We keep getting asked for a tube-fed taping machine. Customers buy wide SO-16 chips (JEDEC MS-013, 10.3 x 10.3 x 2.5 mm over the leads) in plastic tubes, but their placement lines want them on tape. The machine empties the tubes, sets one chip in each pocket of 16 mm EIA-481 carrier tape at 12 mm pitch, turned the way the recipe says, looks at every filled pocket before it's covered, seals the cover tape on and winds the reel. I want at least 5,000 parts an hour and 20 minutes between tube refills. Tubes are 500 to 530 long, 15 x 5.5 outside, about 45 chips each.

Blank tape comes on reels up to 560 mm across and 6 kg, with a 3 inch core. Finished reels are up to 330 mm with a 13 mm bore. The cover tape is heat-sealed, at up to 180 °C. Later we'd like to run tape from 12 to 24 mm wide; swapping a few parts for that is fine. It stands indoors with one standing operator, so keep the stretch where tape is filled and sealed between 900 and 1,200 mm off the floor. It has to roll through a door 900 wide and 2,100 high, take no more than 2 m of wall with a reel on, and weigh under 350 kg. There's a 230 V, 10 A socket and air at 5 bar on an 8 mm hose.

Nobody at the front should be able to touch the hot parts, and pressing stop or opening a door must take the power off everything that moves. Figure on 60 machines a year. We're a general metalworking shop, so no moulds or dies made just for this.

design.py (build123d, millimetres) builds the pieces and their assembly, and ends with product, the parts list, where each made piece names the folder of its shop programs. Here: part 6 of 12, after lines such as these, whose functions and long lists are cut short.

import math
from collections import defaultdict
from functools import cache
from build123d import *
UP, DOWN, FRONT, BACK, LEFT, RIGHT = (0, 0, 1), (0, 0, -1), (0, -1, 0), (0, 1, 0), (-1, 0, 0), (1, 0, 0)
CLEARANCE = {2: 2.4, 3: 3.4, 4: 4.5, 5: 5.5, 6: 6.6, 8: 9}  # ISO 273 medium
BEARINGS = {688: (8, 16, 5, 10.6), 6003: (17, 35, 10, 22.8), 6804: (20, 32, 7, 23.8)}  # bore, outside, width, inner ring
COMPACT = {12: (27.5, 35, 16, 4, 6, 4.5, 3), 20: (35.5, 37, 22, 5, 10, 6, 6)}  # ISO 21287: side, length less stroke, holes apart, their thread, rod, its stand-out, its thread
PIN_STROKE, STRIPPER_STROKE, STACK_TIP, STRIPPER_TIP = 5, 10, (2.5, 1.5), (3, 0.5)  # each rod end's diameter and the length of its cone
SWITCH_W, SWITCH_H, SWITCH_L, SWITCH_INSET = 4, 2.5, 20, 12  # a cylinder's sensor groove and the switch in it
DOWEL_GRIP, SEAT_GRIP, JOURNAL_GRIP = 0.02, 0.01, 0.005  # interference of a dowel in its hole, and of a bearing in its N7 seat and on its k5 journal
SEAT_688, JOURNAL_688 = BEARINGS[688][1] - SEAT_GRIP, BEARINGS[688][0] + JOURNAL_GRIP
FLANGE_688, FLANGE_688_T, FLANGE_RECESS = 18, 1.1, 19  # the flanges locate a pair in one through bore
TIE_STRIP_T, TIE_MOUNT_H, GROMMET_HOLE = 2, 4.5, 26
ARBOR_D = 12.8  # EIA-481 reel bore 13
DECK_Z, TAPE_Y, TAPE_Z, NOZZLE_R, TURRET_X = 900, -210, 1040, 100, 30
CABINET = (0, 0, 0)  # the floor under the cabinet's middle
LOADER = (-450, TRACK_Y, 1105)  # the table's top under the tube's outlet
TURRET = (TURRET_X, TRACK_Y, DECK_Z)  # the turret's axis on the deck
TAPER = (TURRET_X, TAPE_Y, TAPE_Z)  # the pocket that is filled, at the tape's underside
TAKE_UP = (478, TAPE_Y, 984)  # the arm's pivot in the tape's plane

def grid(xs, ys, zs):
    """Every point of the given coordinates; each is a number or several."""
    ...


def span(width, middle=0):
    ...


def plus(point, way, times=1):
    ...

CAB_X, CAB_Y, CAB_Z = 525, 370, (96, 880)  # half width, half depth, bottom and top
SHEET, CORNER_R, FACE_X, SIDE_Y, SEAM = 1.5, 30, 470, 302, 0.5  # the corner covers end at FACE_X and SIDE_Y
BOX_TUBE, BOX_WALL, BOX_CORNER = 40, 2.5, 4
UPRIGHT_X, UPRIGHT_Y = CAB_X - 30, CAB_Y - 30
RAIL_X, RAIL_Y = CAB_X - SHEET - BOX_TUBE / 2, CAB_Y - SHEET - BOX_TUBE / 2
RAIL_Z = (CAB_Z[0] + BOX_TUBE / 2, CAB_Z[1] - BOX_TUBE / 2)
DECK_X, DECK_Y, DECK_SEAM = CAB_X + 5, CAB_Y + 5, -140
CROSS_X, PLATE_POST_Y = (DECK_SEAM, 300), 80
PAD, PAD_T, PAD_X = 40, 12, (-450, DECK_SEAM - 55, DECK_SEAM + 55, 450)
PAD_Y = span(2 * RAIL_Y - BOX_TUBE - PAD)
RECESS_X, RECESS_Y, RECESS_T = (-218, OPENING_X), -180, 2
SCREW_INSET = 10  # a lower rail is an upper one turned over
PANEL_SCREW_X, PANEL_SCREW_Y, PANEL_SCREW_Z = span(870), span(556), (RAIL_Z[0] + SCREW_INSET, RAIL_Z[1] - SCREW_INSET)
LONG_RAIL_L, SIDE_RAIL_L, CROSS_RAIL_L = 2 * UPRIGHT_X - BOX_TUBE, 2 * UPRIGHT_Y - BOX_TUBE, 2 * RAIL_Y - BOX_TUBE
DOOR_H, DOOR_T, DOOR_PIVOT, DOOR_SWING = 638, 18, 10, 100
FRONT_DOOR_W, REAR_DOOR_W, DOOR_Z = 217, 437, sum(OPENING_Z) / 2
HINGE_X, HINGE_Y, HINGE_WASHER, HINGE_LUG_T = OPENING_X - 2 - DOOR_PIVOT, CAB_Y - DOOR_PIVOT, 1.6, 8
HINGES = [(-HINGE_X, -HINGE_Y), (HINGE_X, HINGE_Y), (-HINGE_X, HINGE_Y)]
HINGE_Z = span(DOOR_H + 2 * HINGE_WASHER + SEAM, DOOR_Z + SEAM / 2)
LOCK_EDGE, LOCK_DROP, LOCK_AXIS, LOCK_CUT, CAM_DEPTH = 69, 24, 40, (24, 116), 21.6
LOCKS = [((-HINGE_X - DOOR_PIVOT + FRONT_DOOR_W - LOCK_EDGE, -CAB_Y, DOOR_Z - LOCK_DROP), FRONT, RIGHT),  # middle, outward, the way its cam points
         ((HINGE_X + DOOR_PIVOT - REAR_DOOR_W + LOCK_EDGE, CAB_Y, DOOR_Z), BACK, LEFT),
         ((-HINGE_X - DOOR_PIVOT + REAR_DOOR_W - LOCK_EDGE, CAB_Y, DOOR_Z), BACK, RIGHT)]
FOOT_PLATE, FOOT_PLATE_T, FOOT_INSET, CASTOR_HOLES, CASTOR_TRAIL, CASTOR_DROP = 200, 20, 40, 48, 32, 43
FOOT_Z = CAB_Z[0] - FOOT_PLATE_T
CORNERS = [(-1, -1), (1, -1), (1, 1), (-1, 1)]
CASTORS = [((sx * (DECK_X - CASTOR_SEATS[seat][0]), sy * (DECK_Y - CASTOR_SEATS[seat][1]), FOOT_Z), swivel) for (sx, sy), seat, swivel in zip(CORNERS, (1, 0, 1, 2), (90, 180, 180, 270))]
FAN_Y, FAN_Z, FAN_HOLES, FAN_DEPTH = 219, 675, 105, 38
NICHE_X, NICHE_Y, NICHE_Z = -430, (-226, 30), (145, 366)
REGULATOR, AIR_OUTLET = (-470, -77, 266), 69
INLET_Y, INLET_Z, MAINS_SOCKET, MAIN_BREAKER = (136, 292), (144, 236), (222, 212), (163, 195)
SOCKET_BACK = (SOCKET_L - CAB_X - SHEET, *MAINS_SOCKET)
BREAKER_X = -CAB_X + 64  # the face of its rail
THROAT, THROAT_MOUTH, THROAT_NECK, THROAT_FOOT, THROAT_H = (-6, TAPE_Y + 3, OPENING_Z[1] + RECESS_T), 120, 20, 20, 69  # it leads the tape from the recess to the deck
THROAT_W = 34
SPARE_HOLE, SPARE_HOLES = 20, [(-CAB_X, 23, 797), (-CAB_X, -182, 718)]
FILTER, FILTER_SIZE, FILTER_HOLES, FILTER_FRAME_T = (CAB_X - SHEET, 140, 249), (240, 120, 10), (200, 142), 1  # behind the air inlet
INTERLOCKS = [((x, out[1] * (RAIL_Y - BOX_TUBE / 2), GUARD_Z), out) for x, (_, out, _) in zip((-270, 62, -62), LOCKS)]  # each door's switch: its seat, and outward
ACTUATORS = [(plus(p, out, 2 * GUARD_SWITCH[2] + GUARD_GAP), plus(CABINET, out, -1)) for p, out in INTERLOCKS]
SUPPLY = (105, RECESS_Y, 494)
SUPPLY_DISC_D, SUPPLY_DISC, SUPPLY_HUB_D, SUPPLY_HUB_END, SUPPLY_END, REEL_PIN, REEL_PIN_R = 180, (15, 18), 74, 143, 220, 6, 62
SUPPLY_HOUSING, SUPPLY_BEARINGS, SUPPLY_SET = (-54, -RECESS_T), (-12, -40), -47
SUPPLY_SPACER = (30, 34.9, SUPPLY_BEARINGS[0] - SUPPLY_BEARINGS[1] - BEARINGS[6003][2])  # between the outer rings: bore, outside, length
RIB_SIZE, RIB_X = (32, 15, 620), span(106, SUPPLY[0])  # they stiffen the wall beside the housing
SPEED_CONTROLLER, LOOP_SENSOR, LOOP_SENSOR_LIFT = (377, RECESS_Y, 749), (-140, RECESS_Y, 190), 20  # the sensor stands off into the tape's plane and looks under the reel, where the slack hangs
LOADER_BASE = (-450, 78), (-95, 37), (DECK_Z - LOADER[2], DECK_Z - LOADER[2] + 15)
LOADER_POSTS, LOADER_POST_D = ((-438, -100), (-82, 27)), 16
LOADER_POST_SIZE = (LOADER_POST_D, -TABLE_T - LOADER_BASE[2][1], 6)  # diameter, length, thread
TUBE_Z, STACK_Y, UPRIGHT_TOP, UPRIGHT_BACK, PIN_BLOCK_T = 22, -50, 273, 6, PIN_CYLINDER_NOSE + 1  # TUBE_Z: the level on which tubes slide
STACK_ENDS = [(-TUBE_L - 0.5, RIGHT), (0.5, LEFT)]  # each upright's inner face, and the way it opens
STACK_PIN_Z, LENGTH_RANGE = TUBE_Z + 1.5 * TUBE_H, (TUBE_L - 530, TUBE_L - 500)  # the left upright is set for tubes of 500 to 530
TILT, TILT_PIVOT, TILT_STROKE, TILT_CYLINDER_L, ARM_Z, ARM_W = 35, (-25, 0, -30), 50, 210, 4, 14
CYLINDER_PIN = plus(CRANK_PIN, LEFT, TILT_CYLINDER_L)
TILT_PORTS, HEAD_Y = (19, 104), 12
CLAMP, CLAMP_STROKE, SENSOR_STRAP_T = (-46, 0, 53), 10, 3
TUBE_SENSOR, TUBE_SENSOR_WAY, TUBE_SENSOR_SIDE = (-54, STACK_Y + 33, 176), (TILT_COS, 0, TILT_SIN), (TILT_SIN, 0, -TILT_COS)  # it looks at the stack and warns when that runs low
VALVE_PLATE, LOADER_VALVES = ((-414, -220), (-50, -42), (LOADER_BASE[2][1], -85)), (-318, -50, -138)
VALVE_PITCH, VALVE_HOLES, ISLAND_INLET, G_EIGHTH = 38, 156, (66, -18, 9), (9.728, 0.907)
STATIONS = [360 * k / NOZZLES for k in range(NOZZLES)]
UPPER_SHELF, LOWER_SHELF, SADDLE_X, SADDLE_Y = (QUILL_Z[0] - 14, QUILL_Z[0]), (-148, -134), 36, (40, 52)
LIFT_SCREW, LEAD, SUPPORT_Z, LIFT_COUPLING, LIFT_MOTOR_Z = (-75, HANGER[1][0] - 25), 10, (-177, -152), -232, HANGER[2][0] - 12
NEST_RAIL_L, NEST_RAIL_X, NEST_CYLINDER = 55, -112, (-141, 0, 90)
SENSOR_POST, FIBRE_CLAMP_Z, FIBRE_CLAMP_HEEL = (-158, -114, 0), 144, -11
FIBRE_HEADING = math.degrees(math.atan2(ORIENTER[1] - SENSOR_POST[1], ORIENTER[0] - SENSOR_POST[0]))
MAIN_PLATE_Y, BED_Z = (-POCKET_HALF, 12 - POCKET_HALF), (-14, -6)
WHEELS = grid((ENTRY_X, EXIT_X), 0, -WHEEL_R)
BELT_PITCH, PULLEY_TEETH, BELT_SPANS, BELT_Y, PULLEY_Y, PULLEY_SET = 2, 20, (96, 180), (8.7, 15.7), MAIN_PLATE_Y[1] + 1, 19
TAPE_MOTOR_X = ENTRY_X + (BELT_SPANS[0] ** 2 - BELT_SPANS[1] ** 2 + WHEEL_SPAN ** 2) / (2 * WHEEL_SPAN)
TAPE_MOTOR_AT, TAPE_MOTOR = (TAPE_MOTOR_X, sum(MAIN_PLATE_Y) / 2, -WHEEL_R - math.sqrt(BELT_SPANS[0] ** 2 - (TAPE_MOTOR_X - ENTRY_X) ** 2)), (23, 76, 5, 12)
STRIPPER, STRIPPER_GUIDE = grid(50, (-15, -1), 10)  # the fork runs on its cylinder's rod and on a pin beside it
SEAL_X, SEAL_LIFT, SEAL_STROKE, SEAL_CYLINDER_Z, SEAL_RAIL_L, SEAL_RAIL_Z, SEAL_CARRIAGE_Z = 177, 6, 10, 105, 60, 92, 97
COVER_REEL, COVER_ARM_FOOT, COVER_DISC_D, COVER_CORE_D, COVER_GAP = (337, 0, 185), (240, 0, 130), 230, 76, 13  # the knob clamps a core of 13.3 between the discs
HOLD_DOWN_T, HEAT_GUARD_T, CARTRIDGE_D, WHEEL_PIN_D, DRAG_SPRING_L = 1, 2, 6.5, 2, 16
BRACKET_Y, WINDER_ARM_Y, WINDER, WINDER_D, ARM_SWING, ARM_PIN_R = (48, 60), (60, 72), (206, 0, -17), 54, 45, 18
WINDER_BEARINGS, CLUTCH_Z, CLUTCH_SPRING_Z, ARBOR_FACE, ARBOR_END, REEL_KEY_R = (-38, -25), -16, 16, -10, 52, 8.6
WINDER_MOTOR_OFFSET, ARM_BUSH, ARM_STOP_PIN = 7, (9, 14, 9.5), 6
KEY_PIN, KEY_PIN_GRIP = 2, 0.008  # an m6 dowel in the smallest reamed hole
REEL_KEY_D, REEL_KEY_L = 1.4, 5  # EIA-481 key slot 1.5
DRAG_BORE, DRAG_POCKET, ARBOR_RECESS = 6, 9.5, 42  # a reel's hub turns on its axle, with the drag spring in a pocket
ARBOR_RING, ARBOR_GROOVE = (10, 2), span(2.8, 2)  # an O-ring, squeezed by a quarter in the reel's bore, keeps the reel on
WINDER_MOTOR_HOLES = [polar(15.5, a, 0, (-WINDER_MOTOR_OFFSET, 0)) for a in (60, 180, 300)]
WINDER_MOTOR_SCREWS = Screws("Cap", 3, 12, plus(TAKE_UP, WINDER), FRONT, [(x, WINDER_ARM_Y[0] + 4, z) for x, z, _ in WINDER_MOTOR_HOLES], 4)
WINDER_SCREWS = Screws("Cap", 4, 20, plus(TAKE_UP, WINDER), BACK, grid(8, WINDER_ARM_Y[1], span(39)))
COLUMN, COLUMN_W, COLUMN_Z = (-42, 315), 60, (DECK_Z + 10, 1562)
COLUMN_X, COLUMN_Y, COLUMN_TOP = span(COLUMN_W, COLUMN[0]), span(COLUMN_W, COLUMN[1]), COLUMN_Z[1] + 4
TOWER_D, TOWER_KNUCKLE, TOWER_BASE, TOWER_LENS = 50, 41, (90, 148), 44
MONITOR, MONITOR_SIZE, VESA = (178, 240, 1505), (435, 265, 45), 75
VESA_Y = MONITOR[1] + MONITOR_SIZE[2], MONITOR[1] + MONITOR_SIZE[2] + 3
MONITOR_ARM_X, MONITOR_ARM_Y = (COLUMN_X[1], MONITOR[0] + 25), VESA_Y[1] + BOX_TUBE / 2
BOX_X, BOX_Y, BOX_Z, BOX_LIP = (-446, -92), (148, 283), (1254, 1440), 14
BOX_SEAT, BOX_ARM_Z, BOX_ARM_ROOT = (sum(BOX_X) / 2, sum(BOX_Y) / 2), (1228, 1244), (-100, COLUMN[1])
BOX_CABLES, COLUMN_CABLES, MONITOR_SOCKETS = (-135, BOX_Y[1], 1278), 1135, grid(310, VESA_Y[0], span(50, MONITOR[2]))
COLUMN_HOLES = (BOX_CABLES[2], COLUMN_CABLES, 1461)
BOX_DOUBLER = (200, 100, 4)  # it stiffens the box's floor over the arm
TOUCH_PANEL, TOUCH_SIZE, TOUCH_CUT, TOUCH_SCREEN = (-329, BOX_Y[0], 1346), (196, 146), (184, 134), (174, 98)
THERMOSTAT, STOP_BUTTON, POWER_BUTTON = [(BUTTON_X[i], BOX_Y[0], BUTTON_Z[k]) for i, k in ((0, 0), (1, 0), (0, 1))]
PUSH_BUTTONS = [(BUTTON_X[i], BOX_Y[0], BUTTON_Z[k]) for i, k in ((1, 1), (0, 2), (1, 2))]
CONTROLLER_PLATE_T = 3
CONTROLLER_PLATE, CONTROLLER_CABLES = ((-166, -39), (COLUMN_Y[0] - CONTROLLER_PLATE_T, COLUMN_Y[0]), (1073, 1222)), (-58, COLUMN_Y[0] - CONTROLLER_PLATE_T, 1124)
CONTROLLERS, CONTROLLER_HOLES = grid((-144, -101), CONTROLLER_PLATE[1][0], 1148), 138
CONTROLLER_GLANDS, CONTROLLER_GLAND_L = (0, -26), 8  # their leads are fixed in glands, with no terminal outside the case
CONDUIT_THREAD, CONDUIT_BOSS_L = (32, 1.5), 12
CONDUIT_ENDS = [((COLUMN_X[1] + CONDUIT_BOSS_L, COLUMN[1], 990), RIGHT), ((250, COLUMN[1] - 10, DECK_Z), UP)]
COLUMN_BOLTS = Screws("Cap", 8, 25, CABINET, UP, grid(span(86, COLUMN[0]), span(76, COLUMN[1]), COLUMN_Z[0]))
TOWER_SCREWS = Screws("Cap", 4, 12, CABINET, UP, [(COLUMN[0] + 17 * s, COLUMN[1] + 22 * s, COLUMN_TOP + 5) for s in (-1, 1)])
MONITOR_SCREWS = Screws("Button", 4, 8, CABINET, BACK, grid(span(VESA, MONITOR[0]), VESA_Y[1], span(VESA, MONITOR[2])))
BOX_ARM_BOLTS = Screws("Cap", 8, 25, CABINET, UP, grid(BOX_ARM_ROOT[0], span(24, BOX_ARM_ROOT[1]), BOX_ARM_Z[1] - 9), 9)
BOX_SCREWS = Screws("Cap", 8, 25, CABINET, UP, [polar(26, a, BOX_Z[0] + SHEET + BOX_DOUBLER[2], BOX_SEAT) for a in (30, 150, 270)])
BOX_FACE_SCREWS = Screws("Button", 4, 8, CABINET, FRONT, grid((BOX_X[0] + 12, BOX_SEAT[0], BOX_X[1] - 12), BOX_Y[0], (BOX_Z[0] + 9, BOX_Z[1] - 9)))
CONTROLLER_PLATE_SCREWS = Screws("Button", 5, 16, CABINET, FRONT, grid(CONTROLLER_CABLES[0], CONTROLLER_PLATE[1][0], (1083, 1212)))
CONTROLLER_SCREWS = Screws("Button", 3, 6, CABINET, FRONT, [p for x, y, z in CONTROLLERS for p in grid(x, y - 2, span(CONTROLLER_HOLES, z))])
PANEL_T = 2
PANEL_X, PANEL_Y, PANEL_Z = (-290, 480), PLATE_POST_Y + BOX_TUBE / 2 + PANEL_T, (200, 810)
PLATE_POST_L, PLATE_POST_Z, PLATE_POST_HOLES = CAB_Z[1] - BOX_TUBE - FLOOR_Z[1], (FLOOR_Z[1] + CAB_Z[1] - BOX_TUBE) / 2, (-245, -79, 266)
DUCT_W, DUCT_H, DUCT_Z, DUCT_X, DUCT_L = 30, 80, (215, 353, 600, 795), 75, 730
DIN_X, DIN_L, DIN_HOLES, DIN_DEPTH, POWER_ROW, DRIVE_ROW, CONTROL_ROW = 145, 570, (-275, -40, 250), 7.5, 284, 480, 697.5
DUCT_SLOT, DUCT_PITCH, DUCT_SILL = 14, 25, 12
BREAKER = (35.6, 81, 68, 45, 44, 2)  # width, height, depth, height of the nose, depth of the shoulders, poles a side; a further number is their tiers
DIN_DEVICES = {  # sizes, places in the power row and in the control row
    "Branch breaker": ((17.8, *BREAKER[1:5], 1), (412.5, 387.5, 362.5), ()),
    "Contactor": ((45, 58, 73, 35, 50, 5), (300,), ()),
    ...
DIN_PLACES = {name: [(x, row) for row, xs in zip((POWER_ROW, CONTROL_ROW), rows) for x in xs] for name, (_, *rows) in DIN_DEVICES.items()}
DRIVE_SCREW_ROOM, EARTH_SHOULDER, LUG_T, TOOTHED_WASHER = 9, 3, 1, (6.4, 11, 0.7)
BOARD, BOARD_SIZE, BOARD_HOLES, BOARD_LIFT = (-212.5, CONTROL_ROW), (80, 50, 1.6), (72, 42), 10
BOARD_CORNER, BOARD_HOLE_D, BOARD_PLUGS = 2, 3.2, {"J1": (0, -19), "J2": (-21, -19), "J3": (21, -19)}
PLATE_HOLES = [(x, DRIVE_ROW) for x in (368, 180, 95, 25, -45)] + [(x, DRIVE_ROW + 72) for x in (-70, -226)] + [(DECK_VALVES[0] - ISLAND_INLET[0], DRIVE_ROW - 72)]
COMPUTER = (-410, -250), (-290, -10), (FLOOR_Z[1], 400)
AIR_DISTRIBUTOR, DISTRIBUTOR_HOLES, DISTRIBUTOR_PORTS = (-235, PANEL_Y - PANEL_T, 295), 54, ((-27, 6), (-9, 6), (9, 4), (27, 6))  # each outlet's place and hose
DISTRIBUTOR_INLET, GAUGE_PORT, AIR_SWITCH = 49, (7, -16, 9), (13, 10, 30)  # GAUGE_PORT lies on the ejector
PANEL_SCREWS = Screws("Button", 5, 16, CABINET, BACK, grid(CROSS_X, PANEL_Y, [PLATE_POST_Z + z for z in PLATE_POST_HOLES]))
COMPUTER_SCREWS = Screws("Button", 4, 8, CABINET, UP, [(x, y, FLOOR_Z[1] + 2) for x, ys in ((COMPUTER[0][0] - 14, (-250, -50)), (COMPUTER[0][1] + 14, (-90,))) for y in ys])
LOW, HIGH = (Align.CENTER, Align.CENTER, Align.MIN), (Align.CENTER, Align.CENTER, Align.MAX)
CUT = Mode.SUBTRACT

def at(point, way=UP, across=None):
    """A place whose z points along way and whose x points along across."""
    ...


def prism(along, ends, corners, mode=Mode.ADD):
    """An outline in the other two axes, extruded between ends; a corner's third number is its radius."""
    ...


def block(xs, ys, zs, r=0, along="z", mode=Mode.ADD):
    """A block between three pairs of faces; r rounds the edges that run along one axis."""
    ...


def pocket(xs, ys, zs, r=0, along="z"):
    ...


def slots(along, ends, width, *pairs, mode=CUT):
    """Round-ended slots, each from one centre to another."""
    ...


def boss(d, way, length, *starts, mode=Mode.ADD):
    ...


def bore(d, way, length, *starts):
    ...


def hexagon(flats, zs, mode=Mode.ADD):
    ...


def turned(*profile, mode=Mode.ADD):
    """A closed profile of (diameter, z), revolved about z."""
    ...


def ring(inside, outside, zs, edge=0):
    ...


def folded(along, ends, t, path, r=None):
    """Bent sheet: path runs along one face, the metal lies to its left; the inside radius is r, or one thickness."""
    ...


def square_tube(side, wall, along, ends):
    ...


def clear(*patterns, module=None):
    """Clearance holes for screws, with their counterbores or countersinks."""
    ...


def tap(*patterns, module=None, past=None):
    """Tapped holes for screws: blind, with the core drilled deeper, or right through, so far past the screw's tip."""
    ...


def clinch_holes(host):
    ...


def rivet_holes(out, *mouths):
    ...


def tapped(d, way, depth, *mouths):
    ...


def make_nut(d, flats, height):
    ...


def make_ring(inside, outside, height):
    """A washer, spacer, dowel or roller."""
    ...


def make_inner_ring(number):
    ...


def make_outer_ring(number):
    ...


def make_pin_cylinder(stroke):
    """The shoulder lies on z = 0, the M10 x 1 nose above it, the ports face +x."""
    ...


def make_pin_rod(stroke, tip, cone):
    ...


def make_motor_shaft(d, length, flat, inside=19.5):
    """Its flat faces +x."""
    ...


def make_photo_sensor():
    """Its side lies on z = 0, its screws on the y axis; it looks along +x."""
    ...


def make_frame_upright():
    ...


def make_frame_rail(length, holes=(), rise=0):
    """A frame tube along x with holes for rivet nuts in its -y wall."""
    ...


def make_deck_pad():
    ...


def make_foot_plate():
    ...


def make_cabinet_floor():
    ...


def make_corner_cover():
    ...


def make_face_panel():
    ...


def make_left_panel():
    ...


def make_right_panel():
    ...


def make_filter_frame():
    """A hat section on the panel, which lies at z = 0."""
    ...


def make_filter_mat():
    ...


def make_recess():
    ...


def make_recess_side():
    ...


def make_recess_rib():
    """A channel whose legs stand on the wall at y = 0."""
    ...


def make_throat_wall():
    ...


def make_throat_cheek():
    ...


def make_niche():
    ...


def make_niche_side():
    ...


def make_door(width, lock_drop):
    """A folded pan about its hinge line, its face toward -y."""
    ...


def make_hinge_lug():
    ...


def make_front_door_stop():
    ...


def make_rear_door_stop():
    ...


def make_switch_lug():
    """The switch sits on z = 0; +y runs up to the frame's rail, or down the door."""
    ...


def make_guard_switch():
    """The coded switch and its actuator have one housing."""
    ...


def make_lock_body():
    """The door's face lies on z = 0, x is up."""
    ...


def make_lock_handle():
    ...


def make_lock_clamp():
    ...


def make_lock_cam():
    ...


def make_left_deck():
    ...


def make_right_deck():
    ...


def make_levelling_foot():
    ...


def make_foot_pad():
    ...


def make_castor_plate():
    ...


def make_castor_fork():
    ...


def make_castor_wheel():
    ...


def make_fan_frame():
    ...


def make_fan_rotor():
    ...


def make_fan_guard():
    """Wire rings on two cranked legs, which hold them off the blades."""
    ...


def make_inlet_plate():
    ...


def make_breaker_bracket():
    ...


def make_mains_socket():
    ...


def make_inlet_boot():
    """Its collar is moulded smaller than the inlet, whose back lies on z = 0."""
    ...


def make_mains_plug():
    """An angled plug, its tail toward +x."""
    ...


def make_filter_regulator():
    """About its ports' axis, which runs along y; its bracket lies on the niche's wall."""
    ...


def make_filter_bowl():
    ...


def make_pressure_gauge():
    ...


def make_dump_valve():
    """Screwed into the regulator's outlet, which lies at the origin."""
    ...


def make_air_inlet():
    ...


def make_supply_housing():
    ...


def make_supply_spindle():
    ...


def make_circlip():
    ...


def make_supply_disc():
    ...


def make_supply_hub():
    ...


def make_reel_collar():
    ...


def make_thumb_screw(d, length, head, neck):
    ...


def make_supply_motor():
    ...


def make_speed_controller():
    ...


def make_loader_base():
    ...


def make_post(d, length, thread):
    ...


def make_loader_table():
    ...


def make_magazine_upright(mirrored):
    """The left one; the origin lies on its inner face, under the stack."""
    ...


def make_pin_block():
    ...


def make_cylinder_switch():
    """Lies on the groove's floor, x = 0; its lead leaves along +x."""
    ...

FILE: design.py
def make_take_up_arm():
    with BuildPart() as arm:
        slots("y", WINDER_ARM_Y, WINDER_D, ((8, 0), WINDER[::2]), mode=Mode.ADD)
        bore(34, BACK, 80, *[plus(CABINET, WINDER, x / WINDER[0]) for x in (103, 151)])
        for d, centre in ((17, WINDER), (8, CABINET), (ARM_STOP_PIN - DOWEL_GRIP, (0, 0, -ARM_PIN_R))):
            bore(d, BACK, 80, centre)
        bore(ARM_BUSH[1], BACK, 3, (0, WINDER_ARM_Y[0], 0))
        clear(WINDER_MOTOR_SCREWS, WINDER_SCREWS, module=TAKE_UP)
    return arm.part


def make_arm_bush():
    inside, outside, length = ARM_BUSH
    with BuildPart() as bush:
        ring(inside, outside + 0.03, (0, length), 0.4)
    return bush.part


def make_clamping_lever():
    with BuildPart() as lever:
        turned((0, -25), (6.5, -25), (8, -24), (8, 0), (13, 0), (13, 6), (18.5, 6), (18.5, 23), (14, 26), (0, 26))
        prism("y", span(11), [(4, 11), (48, 25, 2), (48, 33, 3), (4, 24)])
    return lever.part


def make_winder_housing():
    back, (inner, outer) = -WINDER_ARM_Y[0], WINDER_BEARINGS
    with BuildPart() as housing:
        turned((20, back), (WINDER_D, back), (WINDER_D, outer + 4), (WINDER_D - 2, outer + 5), (SEAT_688, outer + 5), (SEAT_688, inner + FLANGE_688_T), (20, inner + FLANGE_688_T))
        bore(FLANGE_RECESS, DOWN, FLANGE_688_T, (0, 0, outer + 5))
        bore(5, LEFT, WINDER_D, *grid(0, 0, (back + 5, back + 15)))  # a key reaches the coupling
        tapped(4, UP, 10, *[(x, z, back) for x, _, z in WINDER_SCREWS.seats])
    return housing.part


def make_winder_shaft():
    shoulder, end = WINDER_BEARINGS[1] + 5, CLUTCH_SPRING_Z + DRAG_SPRING_L
    with BuildPart() as shaft:
        turned((0, -50), (7, -50), (JOURNAL_688, -49), (JOURNAL_688, shoulder), (10.5, shoulder), (10.5, shoulder + 1), (40, shoulder + 1), (40, CLUTCH_Z), (DRAG_BORE - 0.05, CLUTCH_Z), (DRAG_BORE - 0.05, end), (0, end))
        tapped(3, DOWN, 9, (0, 0, end))
    return shaft.part


def make_winder_coupling():
    with BuildPart() as coupling:
        turned((6, 0), (16, 0), (16, 22), (8, 22), (8, 10.5), (6, 10.5))
        pocket((0, 8), span(1), (0, 22))
    return coupling.part


def make_arbor():
    with BuildPart() as arbor:
        turned((DRAG_BORE, CLUTCH_Z + 2), (ARBOR_RECESS, CLUTCH_Z + 2), (ARBOR_RECESS, CLUTCH_Z - 2), (62, CLUTCH_Z - 2), (62, ARBOR_FACE), (ARBOR_D, ARBOR_FACE),
               (ARBOR_D, ARBOR_GROOVE[0]), *[(ARBOR_RING[0], z) for z in ARBOR_GROOVE], (ARBOR_D, ARBOR_GROOVE[1]), (ARBOR_D, ARBOR_END - 3), (11, ARBOR_END), (DRAG_POCKET, ARBOR_END), (DRAG_POCKET, CLUTCH_SPRING_Z), (DRAG_BORE, CLUTCH_SPRING_Z))
        bore(KEY_PIN, DOWN, 4, (REEL_KEY_R, 0, ARBOR_FACE))
    return arbor.part


def make_reel_key():
    with BuildPart() as key:
        turned((0, -3.5), (1.7, -3.5), (KEY_PIN + DOWEL_GRIP, -3.1), (KEY_PIN + DOWEL_GRIP, 0), (REEL_KEY_D, 0), (REEL_KEY_D, REEL_KEY_L - 1.2), (0.5, REEL_KEY_L), (0, REEL_KEY_L))
    return key.part


def make_o_ring(inside, cord):
    with BuildPart() as seal:
        Torus((inside + cord) / 2, cord / 2)
    return seal.part


def make_winder_motor():
    with BuildPart() as case:
        boss(37, DOWN, 26.5, (-WINDER_MOTOR_OFFSET, 0, 0))
        boss(34.5, DOWN, 57.3, (-WINDER_MOTOR_OFFSET, 0, 0))
        boss(12, UP, 6, (0, 0, 0))
        bore(6.1, DOWN, 26, (0, 0, 6))
        bore(3, DOWN, 5, *WINDER_MOTOR_HOLES)
    return case.part


# ---------------------------------------------------------------- Console
def make_column():
    (_, _, z), way = CONDUIT_ENDS[0]
    with BuildPart() as column:
        square_tube(COLUMN_W, BOX_WALL, "z", COLUMN_Z)
        bore(CONDUIT_THREAD[0], way, COLUMN_W, (0, 0, z))
        bore(GROMMET_HOLE, RIGHT, COLUMN_W, (0, MONITOR_ARM_Y - COLUMN[1], MONITOR[2]))
        bore(GROMMET_HOLE, LEFT, COLUMN_W, *grid(0, 0, COLUMN_HOLES))
        bore(20, FRONT, COLUMN_W, (CONTROLLER_CABLES[0] - COLUMN[0], 0, CONTROLLER_CABLES[2]))
        rivet_holes(FRONT, *[plus(seat, BACK, CONTROLLER_PLATE_T) for seat in CONTROLLER_PLATE_SCREWS.seen_from((*COLUMN, 0))])
    return column.part


def make_column_foot():
    with BuildPart() as foot:
        block(span(110, COLUMN[0]), span(100, COLUMN[1]), (DECK_Z, COLUMN_Z[0]), 6)
        clear(COLUMN_BOLTS)
    return foot.part


def make_column_cap():
    with BuildPart() as cap:
        block(COLUMN_X, COLUMN_Y, (COLUMN_Z[1], COLUMN_TOP), 4)
        bore(26, DOWN, 4, (*COLUMN, COLUMN_TOP))
        tap(TOWER_SCREWS, past=0)
    return cap.part


def make_conduit_boss():
    with BuildPart() as part:
        ring(CONDUIT_THREAD[0], 42, (0, CONDUIT_BOSS_L))
    return part.part


def make_tower_base():
    low, top = TOWER_BASE
    with BuildPart() as base:
        block(span(46), span(54), (0, 5), 6)
        block(span(32), span(26), (5, TOWER_KNUCKLE))
        boss(42, BACK, 28, (0, -14, TOWER_KNUCKLE))
        boss(12, BACK, 32, (0, -16, TOWER_KNUCKLE))
        turned((0, TOWER_KNUCKLE), (20, TOWER_KNUCKLE), (20, low), (TOWER_D - 8, low), (TOWER_D, low + 6), (TOWER_D, top), (0, top))
        for z in (low + 18, low + 36):
            pocket(span(10), (-TOWER_D / 2, 3 - TOWER_D / 2), span(7, z))  # sounder's slots
        clear(TOWER_SCREWS, module=(*COLUMN, COLUMN_TOP))
    return base.part


@cache
def make_tower_lens(height):
    with BuildPart() as lens:
        ring(0, TOWER_D, (0, height), 1)
    return lens.part


def make_monitor_arm():
    with BuildPart() as arm:
        square_tube(BOX_TUBE, BOX_WALL, "x", MONITOR_ARM_X)
    return arm.part


def make_monitor_plate():
    with BuildPart() as plate:
        block(span(100, MONITOR[0]), VESA_Y, span(100, MONITOR[2]), 8, "y")
        clear(MONITOR_SCREWS)  # VESA 75
    return plate.part


def make_monitor():
    """Its face lies on z = 0, y is up."""
    width, height, depth = MONITOR_SIZE
    with BuildPart() as case:
        block(span(width), span(height), (-18, 0), 6)
        with BuildSketch(Plane.XY.offset(-18)) as back:
            RectangleRounded(width - 60, height - 40, 40)
        extrude(back.sketch, amount=depth - 18, dir=DOWN, taper=45)
        pocket(span(width - 20), (16 - height / 2, height / 2 - 10), (-3, 0))
        bore(4, UP, 9, *grid(span(VESA), span(VESA), -depth))
    return case.part


def make_screen(width, height):
    with BuildPart() as screen:
        block(span(width), span(height), (0, 1))
    return screen.part


def make_box_lug():
    with BuildPart() as lug:
        block((BOX_ARM_ROOT[0] - 22, COLUMN_X[0]), span(50, COLUMN[1]), (BOX_ARM_Z[0] - 20, BOX_ARM_Z[0]))
        tap(BOX_ARM_BOLTS, past=5)
    return lug.part


def make_box_arm():
    with BuildPart() as arm:
        slots("z", BOX_ARM_Z, 50, (BOX_ARM_ROOT, BOX_SEAT), mode=Mode.ADD)
        boss(72, UP, BOX_ARM_Z[1] - BOX_ARM_Z[0], (*BOX_SEAT, BOX_ARM_Z[0]))
        fillet(arm.edges().filter_by(Axis.Z).filter_by(lambda e: e.is_interior), 10)
        clear(BOX_ARM_BOLTS)
        tap(BOX_SCREWS, past=7)
    return arm.part


def make_box_spacer():
    with BuildPart() as spacer:
        ring(30, 72, (BOX_ARM_Z[1], BOX_Z[0]))
        clear(BOX_SCREWS, module=(*BOX_SEAT, 0))
    return spacer.part


def make_box_shell():
    front, back, (low, top) = BOX_Y[0] + SHEET, BOX_Y[1], BOX_Z
    with BuildPart() as shell:
        folded("x", (BOX_X[0] + SHEET, BOX_X[1] - SHEET), SHEET, [(front, low + BOX_LIP), (front, low), (back, low), (back, top), (front, top), (front, top - BOX_LIP)])
        bore(GROMMET_HOLE, FRONT, SHEET, BOX_CABLES)
        clear(BOX_SCREWS)
        clinch_holes("Box shell-1")
    return shell.part


def make_box_doubler():
    length, width, t = BOX_DOUBLER
    with BuildPart() as plate:
        block(span(length), span(width), (0, t), 8)
        clear(BOX_SCREWS, module=(*BOX_SEAT, BOX_Z[0] + SHEET))
    return plate.part


@cache
def make_box_end():
    with BuildPart() as end:
        block((0, SHEET), (BOX_Y[0] + SHEET, BOX_Y[1]), BOX_Z, 2 * SHEET, "x")
    return end.part


def make_box_face():
    sheet = (BOX_Y[0], BOX_Y[0] + SHEET)
    with BuildPart() as face:
        block(BOX_X, sheet, BOX_Z, 2 * SHEET, "y")
        for (x, _, z), (width, height) in ((TOUCH_PANEL, TOUCH_CUT), (THERMOSTAT, (45, 45))):
            pocket(span(width + 0.4, x), sheet, span(height + 0.4, z))
        bore(22.3, BACK, SHEET, STOP_BUTTON, POWER_BUTTON)
        bore(19.2, BACK, SHEET, *PUSH_BUTTONS)
        clear(BOX_FACE_SCREWS)
    return face.part


def make_instrument(bezel, cut, depth, screen):
    """A panel instrument; the panel's face lies on z = 0."""
    with BuildPart() as case:
        block(*map(span, bezel), (0, 6), 3)
        chamfer(case.faces().sort_by(Axis.Z)[-1].edges(), 1.5)
        block(*map(span, cut), (-depth, 0))
        pocket(*map(span, screen), (4, 6))
    return case.part


@cache
def make_button_body(thread, collar, height, depth):
    with BuildPart() as body:
        turned((0, -depth), (thread - 2, -depth), (thread - 2, -12), (thread, -12), (thread, 0), (collar, 0), (collar, height - 1), (collar - 2, height), (16.1, height), (16.1, -2), (17, -2), (17, -4), (0, -4))
    return body.part


def make_stop_head():
    with BuildPart() as head:
        turned((0, -4), (16.9, -4), (16.9, -2), (16, -2), (16, 18), (36, 21), (40, 23), (40, 30), (34, 34), (0, 35))
    return head.part


@cache
def make_button_cap():
    with BuildPart() as cap:
        turned((0, -4), (16.9, -4), (16.9, -2), (16, -2), (16, 1.5), (0, 1.5))
    return cap.part


def make_power_button():
    with BuildPart() as body:
        block(span(56), span(32), (0, 12), 5)
        turned((0, -45), (20, -45), (20, -12), (22, -12), (22, 0), (0, 0))
    return body.part


@cache
def make_power_key(width):
    with BuildPart() as key:
        block(span(width), span(27), (12, 19), 2)
    return key.part


def make_controller_plate():
    with BuildPart() as plate:
        block(*CONTROLLER_PLATE, 3, "y")
        bore(20, BACK, CONTROLLER_PLATE_T, CONTROLLER_CABLES)
        for x, _, z in CONTROLLERS:
            pocket(span(24, x), CONTROLLER_PLATE[1], span(80, z), 4, "y")  # for the glands
        clear(CONTROLLER_PLATE_SCREWS)
        tap(CONTROLLER_SCREWS, past=0)
    return plate.part


@cache
def make_slim_controller():
    with BuildPart() as case:
        block(span(24), span(CONTROLLER_HOLES + 8), (0, 2), 3)
        block(span(40), span(128), (0, 24), 2)
        pocket(span(28), span(12, 51), (23, 24))
        boss(7, UP, 1.5, *grid(span(16), (28, 10, -8), 24))
        boss(13, DOWN, CONTROLLER_GLAND_L, *grid(0, CONTROLLER_GLANDS, 0))
        bore(3.4, UP, 2, *grid(0, span(CONTROLLER_HOLES), 0))
    return case.part


# ---------------------------------------------------------------- Electrics
def make_electrical_plate():
    with BuildPart() as plate:
        block(PANEL_X, (PANEL_Y - PANEL_T, PANEL_Y), PANEL_Z, 5, "y")
        bore(GROMMET_HOLE, FRONT, PANEL_T, *[(x, PANEL_Y, z) for x, z in PLATE_HOLES])  # hoses and motor cables pass here
        clear(PANEL_SCREWS)
        clinch_holes("Electrical plate-1")
    return plate.part


@cache
def make_tie_strip(length, width, pitch, windows, holes=0):
    """Cable ties go round the bridges between its windows."""
    with BuildPart() as strip:
        block(span(length), span(width), (0, TIE_STRIP_T), 2)
        with GridLocations(pitch, 0, windows, 1):
            Box(pitch - 6, 10, TIE_STRIP_T, align=LOW, mode=CUT)
        if holes:
            bore(CLEARANCE[3], UP, TIE_STRIP_T, *grid(span(holes), 0, 0))
    return strip.part

@cache
def make_din_rail(length, holes):
    """EN 60715, 35 x 7.5; its face lies on z = 0."""
    half = [(13.5, -DIN_DEPTH), (13.5, -1), (17.5, -1), (17.5, 0), (12.5, 0), (12.5, 1 - DIN_DEPTH)]
    with BuildPart() as rail:
        prism("x", span(length), half + [(-y, z) for y, z in half[::-1]])
        bore(4.5, DOWN, DIN_DEPTH, *grid(holes, 0, 0))
    return rail.part


@cache
def make_din_device(width, height, depth, nose, shoulder, poles, tiers=1):
    half = [(17.5, 0), (17.5, -1), (16.7, -1), (16.7, -2.5), (17.5, -4), (19, -4), (19, 0), (height / 2, 0), (height / 2, shoulder), (nose / 2, shoulder), (nose / 2, depth)]
    places = [(k - (poles - 1) / 2) * width / poles for k in range(poles)]
    rows = [y for k in range(tiers) for y in span(nose + (height - nose) * (k + 0.5) / tiers)]
    with BuildPart() as device:
        prism("x", span(width), half + [(-y, z) for y, z in half[::-1]])
        if poles:
            bore(3.6 if width / poles > 5 else 2.5, DOWN, 3, *grid(places, rows, shoulder))  # terminal screws
    return device.part


def make_breaker_toggle():
    with BuildPart() as toggle:
        prism("x", span(BREAKER[0] - 6), [(-4, BREAKER[2]), (8, BREAKER[2]), (12, BREAKER[2] + 8), (5, BREAKER[2] + 9)])
    return toggle.part


@cache
def make_duct(length, joining=()):
    """Fingers are broken out of its +y wall where other ducts join."""
    with BuildPart() as duct:
        block(span(length), span(DUCT_W), (0, DUCT_H))
        pocket(span(length), span(DUCT_W - 4), (2, DUCT_H - 2))
        pocket(span(length), span(DUCT_W - 8), (2, DUCT_H))
        with Locations((0, 0, DUCT_SILL)):
            with GridLocations(DUCT_PITCH, 0, int(length // DUCT_PITCH) - 1, 1):
                Box(DUCT_SLOT, DUCT_W, DUCT_H, align=LOW, mode=CUT)
        for x in joining:
            pocket(span(DUCT_W - 4, x), (0, DUCT_W), (DUCT_SILL, DUCT_H))
        bore(4.5, UP, 2, *grid(span(length - 60), 0, 0))
    return duct.part


@cache
def make_duct_lid(length):
    y = DUCT_W / 2 - 4
    half = [(y - 1.2, 0), (y - 1.2, -5), (y, -5), (y + 0.6, -2), (y, -2), (y, 0), (y + 4, 0), (y + 4, 1.5)]
    with BuildPart() as lid:
        prism("x", span(length), half + [(-y, z) for y, z in half[::-1]])
    return lid.part


@cache
def make_drive(width, height, depth, holes):
    with BuildPart() as drive:
        block(span(width), span(height), (0, 4))
        block(span(width), span(holes - 14), (4, depth - 12))
        for y in (-0.3 * holes, 0, 0.3 * holes):
            block(span(12), span(0.24 * holes, y), (depth - 12, depth))  # motor, service and encoder sockets
        block(span(width - 8), span(holes - DRIVE_SCREW_ROOM), (15, 29))  # supply and signal terminals
        bore(4.5, UP, 4, *grid(0, span(holes), 0))
    return drive.part


def make_heater_relay():
    with BuildPart() as relay:
        block(span(45), span(60), (0, 23), 2)
        for y in span(52):
            pocket(span(11), span(14, y), (4, 23), 3)
        bore(8, DOWN, 4, *grid(span(28), span(45), 23))
        bore(4.5, UP, 4, *grid(0, span(47.6), 0))
    return relay.part


@cache
def make_earth_stud():
    with BuildPart() as stud:
        turned((0, 0), (13, 0), (13, EARTH_SHOULDER), (6, EARTH_SHOULDER), (6, 16), (0, 16))
    return stud.part


@cache
def make_grommet(hole, wall):
    """The wall lies between z = 0 and -wall."""
    lip = round(1.2 * hole)
    with BuildPart() as grommet:
        turned((hole - 4, 1), (hole - 2, 2), (lip - 2, 2), (lip, 0), (hole, 0), (hole, -wall), (lip, -wall), (lip - 2, -wall - 2), (hole - 2, -wall - 2), (hole - 4, -wall - 1))
    return grommet.part


@cache
def make_blind_grommet(hole, wall):
    """A cap with a hollow skirt, whose bead snaps in behind the wall."""
    lip = round(1.2 * hole)
    with BuildPart() as grommet:
        turned((0, 2), (lip - 2, 2), (lip, 0), (hole, 0), (hole, -wall), (hole + 1.2, -wall), (hole - 1, -wall - 3), (hole - 3, -wall - 3), (hole - 3, 0.5), (0, 0.5))
    return grommet.part


@cache
def make_tie_mount():
    with BuildPart() as mount:
        block(span(19), span(19), (0, 1.5), 2)
        block(span(9), span(9), (1.5, TIE_MOUNT_H), 1)
        pocket(span(9), span(4), (1.5, 3.2))
        pocket(span(4), span(9), (1.5, 3.2))
    return mount.part


def make_air_distributor():
    """Its back lies on z = 0; the inlet faces -x, the outlets +y."""
    inlet = (-DISTRIBUTOR_INLET, 0, 8)
    with BuildPart() as body:
        block(span(2 * DISTRIBUTOR_INLET - 24), (-16, 8), (0, 16), 3)
        boss(14, RIGHT, 12, inlet)
        bore(8, RIGHT, 16, inlet)
        bore(6, RIGHT, 80, inlet)
        for x, hose in DISTRIBUTOR_PORTS:
            boss(hose + 6, BACK, 12, (x, 8, 8))
            bore(hose, FRONT, 14, (x, 20, 8))
            bore(hose - 1.5, BACK, 8, (x, 0, 8))
        bore(CLEARANCE[4], UP, 16, *grid(span(DISTRIBUTOR_HOLES), -11, 0))
    return body.part


@cache
def make_air_switch():
    """Its stem plugs into a push-in port, whose mouth lies at z = 0."""
    width, depth, length = AIR_SWITCH
    with BuildPart() as switch:
        block(span(width), span(depth), (2, length), 1.5)
        boss(6, UP, 14, (0, 0, -12))
        bore(3, UP, 14, (0, 0, -12))
        bore(4, BACK, 1, (0, -depth / 2, length - 8))  # trimmer
    return switch.part


def make_inlet_elbow():
    """G1/8 to 6 mm hose, which leaves along +x."""
    with BuildPart() as fitting:
        turned((0, -6), (G_EIGHTH[0], -6), (G_EIGHTH[0], 0), (11.5, 0), (11.5, 18), (0, 18))
        hexagon(13, (0, 4))
        boss(11, RIGHT, 20, (0, 0, 12))
        bore(6, LEFT, 18, (20, 0, 12))
        bore(4.5, UP, 20, (0, 0, -6))
    return fitting.part


@cache
def make_silencer():
    with BuildPart() as silencer:
        turned((0, 0), (5, 0), (5, -6), (G_EIGHTH[0], -6), (G_EIGHTH[0], 0), (11, 0), (11, 5), (8, 7), (0, 7))
        hexagon(13, (0, 4))
    return silencer.part


def make_outlet_plug():
    with BuildPart() as plug:
        turned((0, -11), (4, -11), (4, 0), (6, 0), (6, 10), (0, 10))
    return plug.part


def make_sensor_board():
    with BuildPart() as board:
        block(span(BOARD_SIZE[0]), span(BOARD_SIZE[1]), (0, BOARD_SIZE[2]), BOARD_CORNER)
        bore(BOARD_HOLE_D, UP, BOARD_SIZE[2], *grid(*map(span, BOARD_HOLES), 0))
    return board.part


def make_computer():
    (x0, x1), (y0, y1), (low, top) = COMPUTER
    with BuildPart() as case:
        block(*COMPUTER, 3, "y")
        block((x0 - 22, x1 + 22), (y0 + 20, y1 - 20), (low, low + 2), 4)
        slots("y", (y0, y0 + 2), 5, *[((x0 + 25, low + 30 + 12 * k), (x1 - 25, low + 30 + 12 * k)) for k in range(9)])
        boss(16, FRONT, 2, (x0 + 30, y0, top - 35))
        clear(COMPUTER_SCREWS)
    return case.part


if __name__ == "__main__":
    loader, turret, taper, take_up, supply = Pos(LOADER), Pos(TURRET), Pos(TAPER), Pos(TAKE_UP), at(SUPPLY, FRONT, UP)
    feet = [(sx * (DECK_X - FOOT_INSET), sy * (DECK_Y - FOOT_INSET)) for sx, sy in CORNERS]
    stack_pins = [loader * at((x - way[0] * (UPRIGHT_BACK + PIN_BLOCK_T), STACK_Y, STACK_PIN_Z), way, UP) for x, way in STACK_ENDS]
    tilt_cylinder, clamp_cylinder, loader_valves = loader * at(CYLINDER_PIN, RIGHT, UP), loader * at(CLAMP, DOWN, BACK), loader * at(LOADER_VALVES, FRONT)
    tube_sensor = loader * at(TUBE_SENSOR, TUBE_SENSOR_SIDE, FRONT)
    valve_places = [Pos((k - 1.5) * VALVE_PITCH, 0, 0) for k in range(4)]
    stations = [turret * Rot(0, 0, a) * Pos(NOZZLE_R, 0, 0) for a in STATIONS]
    lift_screw, reducer, nest_cylinder = turret * Pos(*LIFT_SCREW, 0), turret * Pos(0, 0, LOWER_SHELF[0]), turret * at(NEST_CYLINDER, RIGHT, DOWN)
    fibre_clamp = turret * Location(SENSOR_POST, FIBRE_HEADING)
    column_holes = [*[((COLUMN_X[0], COLUMN[1], z), LEFT) for z in COLUMN_HOLES], ((COLUMN_X[1], MONITOR_ARM_Y, MONITOR[2]), RIGHT)]
    wheels, tape_motor, stripper = [taper * at(p, BACK, DOWN) for p in WHEELS], taper * at(TAPE_MOTOR_AT, BACK, DOWN), taper * at(STRIPPER, LEFT, FRONT)
    belt_headings = [math.degrees(math.atan2(TAPE_MOTOR_X - x, TAPE_MOTOR_AT[2] - z)) for x, _, z in WHEELS]
    belts = [tape_motor * Location((0, 0, y - TAPE_MOTOR_AT[1]), heading) for y, heading in zip(BELT_Y, belt_headings)]
    seal_cylinder, cover_reel, winder = taper * at((SEAL_X, 0, SEAL_CYLINDER_Z), DOWN, LEFT), taper * at(COVER_REEL, FRONT), take_up * at(WINDER, FRONT)
    bearings_688 = [*[loader * at(plus(TILT_PIVOT, way, HEAD_Y + 1), way) for way in (FRONT, BACK)], *[wheel * at((0, 0, y), way) for wheel in wheels for y, way in zip(MAIN_PLATE_Y, (UP, DOWN))],
                    winder * Pos(0, 0, WINDER_BEARINGS[0]), winder * at((0, 0, WINDER_BEARINGS[1] + BEARINGS[688][2]), DOWN)]
    spacers = [*[loader * at(plus(TILT_PIVOT, way, HEAD_Y), way) for way in (FRONT, BACK)], *[wheel * Pos(0, 0, MAIN_PLATE_Y[1]) for wheel in wheels], winder * Pos(0, 0, WINDER_BEARINGS[0] - 1)]
    drags = [cover_reel, winder * Pos(0, 0, CLUTCH_SPRING_Z)]
    tower, monitor, power_button = Pos(*COLUMN, COLUMN_TOP), at(MONITOR, FRONT), at(POWER_BUTTON, FRONT)

    def on_plate(x, z, lift=0, across=LEFT):
        return at((x, PANEL_Y + lift, z), BACK, across)

    def on_rail(name):
        return [on_plate(x, row, DIN_DEPTH) * make_din_device(*DIN_DEVICES[name][0]) for x, row in DIN_PLACES[name]]

    def in_groove(cylinder, size, stroke):
        """A switch in the groove on the cylinder's +x side."""
        return cylinder * Pos(COMPACT[size][0] / 2 - SWITCH_H, 0, -COMPACT[size][1] - stroke + SWITCH_INSET) * make_cylinder_switch()

    def behind(point):
        return at(plus(point, BACK, SHEET), BACK)
    assembly = Compound(children=[
        *[Pos(sx * UPRIGHT_X, sy * UPRIGHT_Y, CAB_Z[0]) * make_frame_upright() for sx, sy in CORNERS],  # Frame upright
        *[Rot(0, 0, a) * Pos(0, -RAIL_Y, z) * Rot(0, over, 0) * make_frame_rail(LONG_RAIL_L, PANEL_SCREW_X, SCREW_INSET) for z, over in zip(RAIL_Z, (0, 180)) for a in (0, 180)],  # Long rail
        *[Rot(0, 0, a) * Pos(0, -RAIL_X, z) * Rot(0, over, 0) * make_frame_rail(SIDE_RAIL_L, PANEL_SCREW_Y, SCREW_INSET) for z, over in zip(RAIL_Z, (0, 180)) for a in (-90, 90)],  # Side rail
        *[at((x, 0, z), UP, BACK) * make_frame_rail(CROSS_RAIL_L) for z in RAIL_Z for x in CROSS_X],  # Cross rail
        *[at((x, PLATE_POST_Y, PLATE_POST_Z), RIGHT, UP) * make_frame_rail(PLATE_POST_L, PLATE_POST_HOLES) for x in CROSS_X],  # Plate post
        *[Pos(p) * make_deck_pad() for p in grid(PAD_X, PAD_Y, CAB_Z[1])],  # Deck pad
        *[Location((sx * DECK_X, sy * DECK_Y, FOOT_Z), 90 * k) * make_foot_plate() for k, (sx, sy) in enumerate(CORNERS)],  # Foot plate
        Pos(CABINET) * make_cabinet_floor(),  # Cabinet floor-1
        *[at((sx * CAB_X, sy * CAB_Y, sum(CAB_Z) / 2), (0, 0, sx * sy), (-sx, 0, 0)) * make_corner_cover() for sx, sy in CORNERS],  # Corner cover
        *[Rot(0, 0, a) * make_face_panel() for a in (0, 180)],  # Face panel
        Pos(CABINET) * make_left_panel(),  # Left panel-1
        Pos(CABINET) * make_right_panel(),  # Right panel-1
        at(FILTER, LEFT) * make_filter_frame(),  # Filter frame-1
        at(FILTER, LEFT) * make_filter_mat(),  # Filter mat-1
        *[at(p, LEFT) * make_blind_grommet(SPARE_HOLE, SHEET) for p in SPARE_HOLES],  # Panel blank
        Pos(CABINET) * make_recess(),  # Recess-1
        *[Pos(x, 0, 0) * make_recess_side() for x in (RECESS_X[0] - RECESS_T, RECESS_X[1])],  # Recess side
        *[Pos(x, RECESS_Y + RECESS_T, DOOR_Z) * make_recess_rib() for x in RIB_X],  # Recess rib
        *[Location(THROAT, a) * make_throat_wall() for a in (0, 180)],  # Throat wall
        *[Pos(plus(THROAT, BACK, y)) * make_throat_cheek() for y in span(THROAT_W + SHEET)],  # Throat cheek
        Pos(CABINET) * make_niche(),  # Niche-1
        *[Pos(0, y, 0) * make_niche_side() for y in (NICHE_Y[0] - RECESS_T, NICHE_Y[1])],  # Niche side
        Pos(*HINGES[0], DOOR_Z) * make_door(FRONT_DOOR_W, LOCK_DROP),  # Front door-1
        at((*HINGES[1], DOOR_Z), UP, LEFT) * make_door(REAR_DOOR_W, 0),  # Rear door-1
        at((*HINGES[2], DOOR_Z), DOWN, RIGHT) * make_door(REAR_DOOR_W, 0),  # Rear door-2
        *[at((x, y, z), way, LEFT if y * way[2] > 0 else RIGHT) * make_hinge_lug() for x, y in HINGES for z, way in zip(HINGE_Z, (DOWN, UP))],  # Hinge lug
        *[at((x, y, z), way) * make_ring(6.4, 12, HINGE_WASHER) for x, y in HINGES for z, way in zip(span(DOOR_H, DOOR_Z), (DOWN, UP))],  # Hinge washer
        Pos(CABINET) * make_front_door_stop(),  # Front door stop-1
        Pos(CABINET) * make_rear_door_stop(),  # Rear door stop-1
        *[at(p, out, (side * out[1], 0, 0)) * make_switch_lug() for side, seats in ((-1, INTERLOCKS), (1, ACTUATORS)) for p, out in seats],  # Switch lug
        *[at(p, out) * make_guard_switch() for p, out in INTERLOCKS + ACTUATORS],  # Door interlock
        *[at(p, out, UP) * make_lock_body() for p, out, _ in LOCKS],  # Lock body
        *[at(p, out, UP) * make_lock_clamp() for p, out, _ in LOCKS],  # Lock clamp
        *[at(plus(p, UP, LOCK_AXIS), out, UP) * make_lock_handle() for p, out, _ in LOCKS],  # Lock handle
        *[at(plus(p, UP, LOCK_AXIS), out, way) * make_lock_cam() for p, out, way in LOCKS],  # Lock cam
        Pos(CABINET) * make_left_deck(),  # Left deck-1
        Pos(CABINET) * make_right_deck(),  # Right deck-1
        *[Pos(x, y, 0) * make_levelling_foot() for x, y in feet],  # Levelling foot
        *[Pos(x, y, 0) * make_foot_pad() for x, y in feet],  # Foot pad
        *[at((x, y, FOOT_Z), DOWN) * make_nut(16, 24, 8) for x, y in feet],  # Foot nut
        *[Pos(p) * make_castor_plate() for p, _ in CASTORS],  # Castor plate
        *[Location(p, swivel) * make_castor_fork() for p, swivel in CASTORS],  # Castor fork
        *[Location(p, swivel) * at((CASTOR_TRAIL, 0, -CASTOR_DROP), BACK) * make_castor_wheel() for p, swivel in CASTORS],  # Castor wheel
        at((SHEET - CAB_X, FAN_Y, FAN_Z), RIGHT) * make_fan_frame(),  # Fan frame-1
        at((SHEET - CAB_X, FAN_Y, FAN_Z), RIGHT) * make_fan_rotor(),  # Fan rotor-1
        at((-CAB_X, FAN_Y, FAN_Z), LEFT) * make_fan_guard(),  # Fan guard-1
        at((SHEET - CAB_X + FAN_DEPTH, FAN_Y, FAN_Z), RIGHT) * make_fan_guard(),  # Fan guard-2
        Pos(CABINET) * make_inlet_plate(),  # Inlet plate-1
        Pos(CABINET) * make_breaker_bracket(),  # Breaker bracket-1
        at((BREAKER_X, *MAIN_BREAKER), LEFT, FRONT) * make_din_rail(60, span(48)),  # Breaker rail-1
        at((BREAKER_X, *MAIN_BREAKER), LEFT, FRONT) * make_din_device(*BREAKER),  # Main breaker-1
        at((BREAKER_X, *MAIN_BREAKER), LEFT, FRONT) * make_breaker_toggle(),  # Main breaker toggle-1
        at((-CAB_X - SHEET, *MAINS_SOCKET), LEFT) * make_mains_socket(),  # Mains socket-1
        at((-CAB_X, *MAINS_SOCKET), RIGHT) * make_nut(20, 24, 4),  # Panel nut-1
        at(SOCKET_BACK, RIGHT) * make_inlet_boot(),  # Inlet boot-1
        at((-CAB_X - SHEET, *MAINS_SOCKET), LEFT, DOWN) * make_mains_plug(),  # Mains plug-1
        Pos(REGULATOR) * make_filter_regulator(),  # Filter regulator-1
        Pos(REGULATOR) * make_filter_bowl(),  # Filter bowl-1
        at(plus(REGULATOR, LEFT, 28), LEFT) * make_pressure_gauge(),  # Pressure gauge-1
        Pos(plus(REGULATOR, BACK, 20)) * make_dump_valve(),  # Dump valve-1
        at(plus(REGULATOR, FRONT, 20), FRONT) * make_air_inlet(),  # Air inlet-1

        Pos(SUPPLY) * make_supply_housing(),  # Supply housing-1
        *[supply * Pos(0, 0, z) * make_outer_ring(6003) for z in SUPPLY_BEARINGS],  # Bearing 6003 outer ring
        *[supply * Pos(0, 0, z) * make_inner_ring(6003) for z in SUPPLY_BEARINGS],  # Bearing 6003 inner ring
        supply * at((0, 0, SUPPLY_BEARINGS[0]), DOWN) * make_ring(*SUPPLY_SPACER),  # Supply spacer-1
        supply * make_supply_spindle(),  # Supply spindle-1
        supply * Pos(0, 0, SUPPLY_BEARINGS[1] - 1) * make_circlip(),  # Spindle circlip-1
        Pos(SUPPLY) * make_supply_disc(),  # Supply disc-1
        supply * make_supply_hub(),  # Supply hub-1
        supply * Pos(0, 0, SUPPLY_HUB_END) * make_reel_collar(),  # Reel collar-1
        at(plus(SUPPLY, (0, -SUPPLY_HUB_END - 17, ARBOR_D / 2 + 16))) * make_thumb_screw(6, 16, 24, 5),  # Collar thumb screw-1
        supply * Pos(0, 0, SUPPLY_HOUSING[0]) * make_supply_motor(),  # Supply motor-1
        supply * Pos(0, 0, SUPPLY_HOUSING[0]) * make_motor_shaft(8, 24, 21),  # Supply motor shaft-1
        at(SPEED_CONTROLLER, FRONT) * make_speed_controller(),  # Speed controller-1
        at(plus(LOOP_SENSOR, FRONT, LOOP_SENSOR_LIFT), FRONT, RIGHT) * make_photo_sensor(),

        loader * make_loader_base(),  # Loader base-1
        *[loader * Pos(p) * make_post(*LOADER_POST_SIZE) for p in grid(*LOADER_POSTS, LOADER_BASE[2][1])],  # Loader post
        loader * make_loader_table(),  # Loader table-1
        loader * Pos(STACK_ENDS[0][0], STACK_Y, 0) * make_magazine_upright(False),  # Left upright-1
        loader * Pos(STACK_ENDS[1][0], STACK_Y, 0) * make_magazine_upright(True),  # Right upright-1
        *[place * make_pin_block() for place in stack_pins],  # Pin block
        *[place * make_pin_cylinder(PIN_STROKE) for place in stack_pins],  # Stack cylinder
        *[place * make_pin_rod(PIN_STROKE, *STACK_TIP) for place in stack_pins],  # Stack cylinder rod
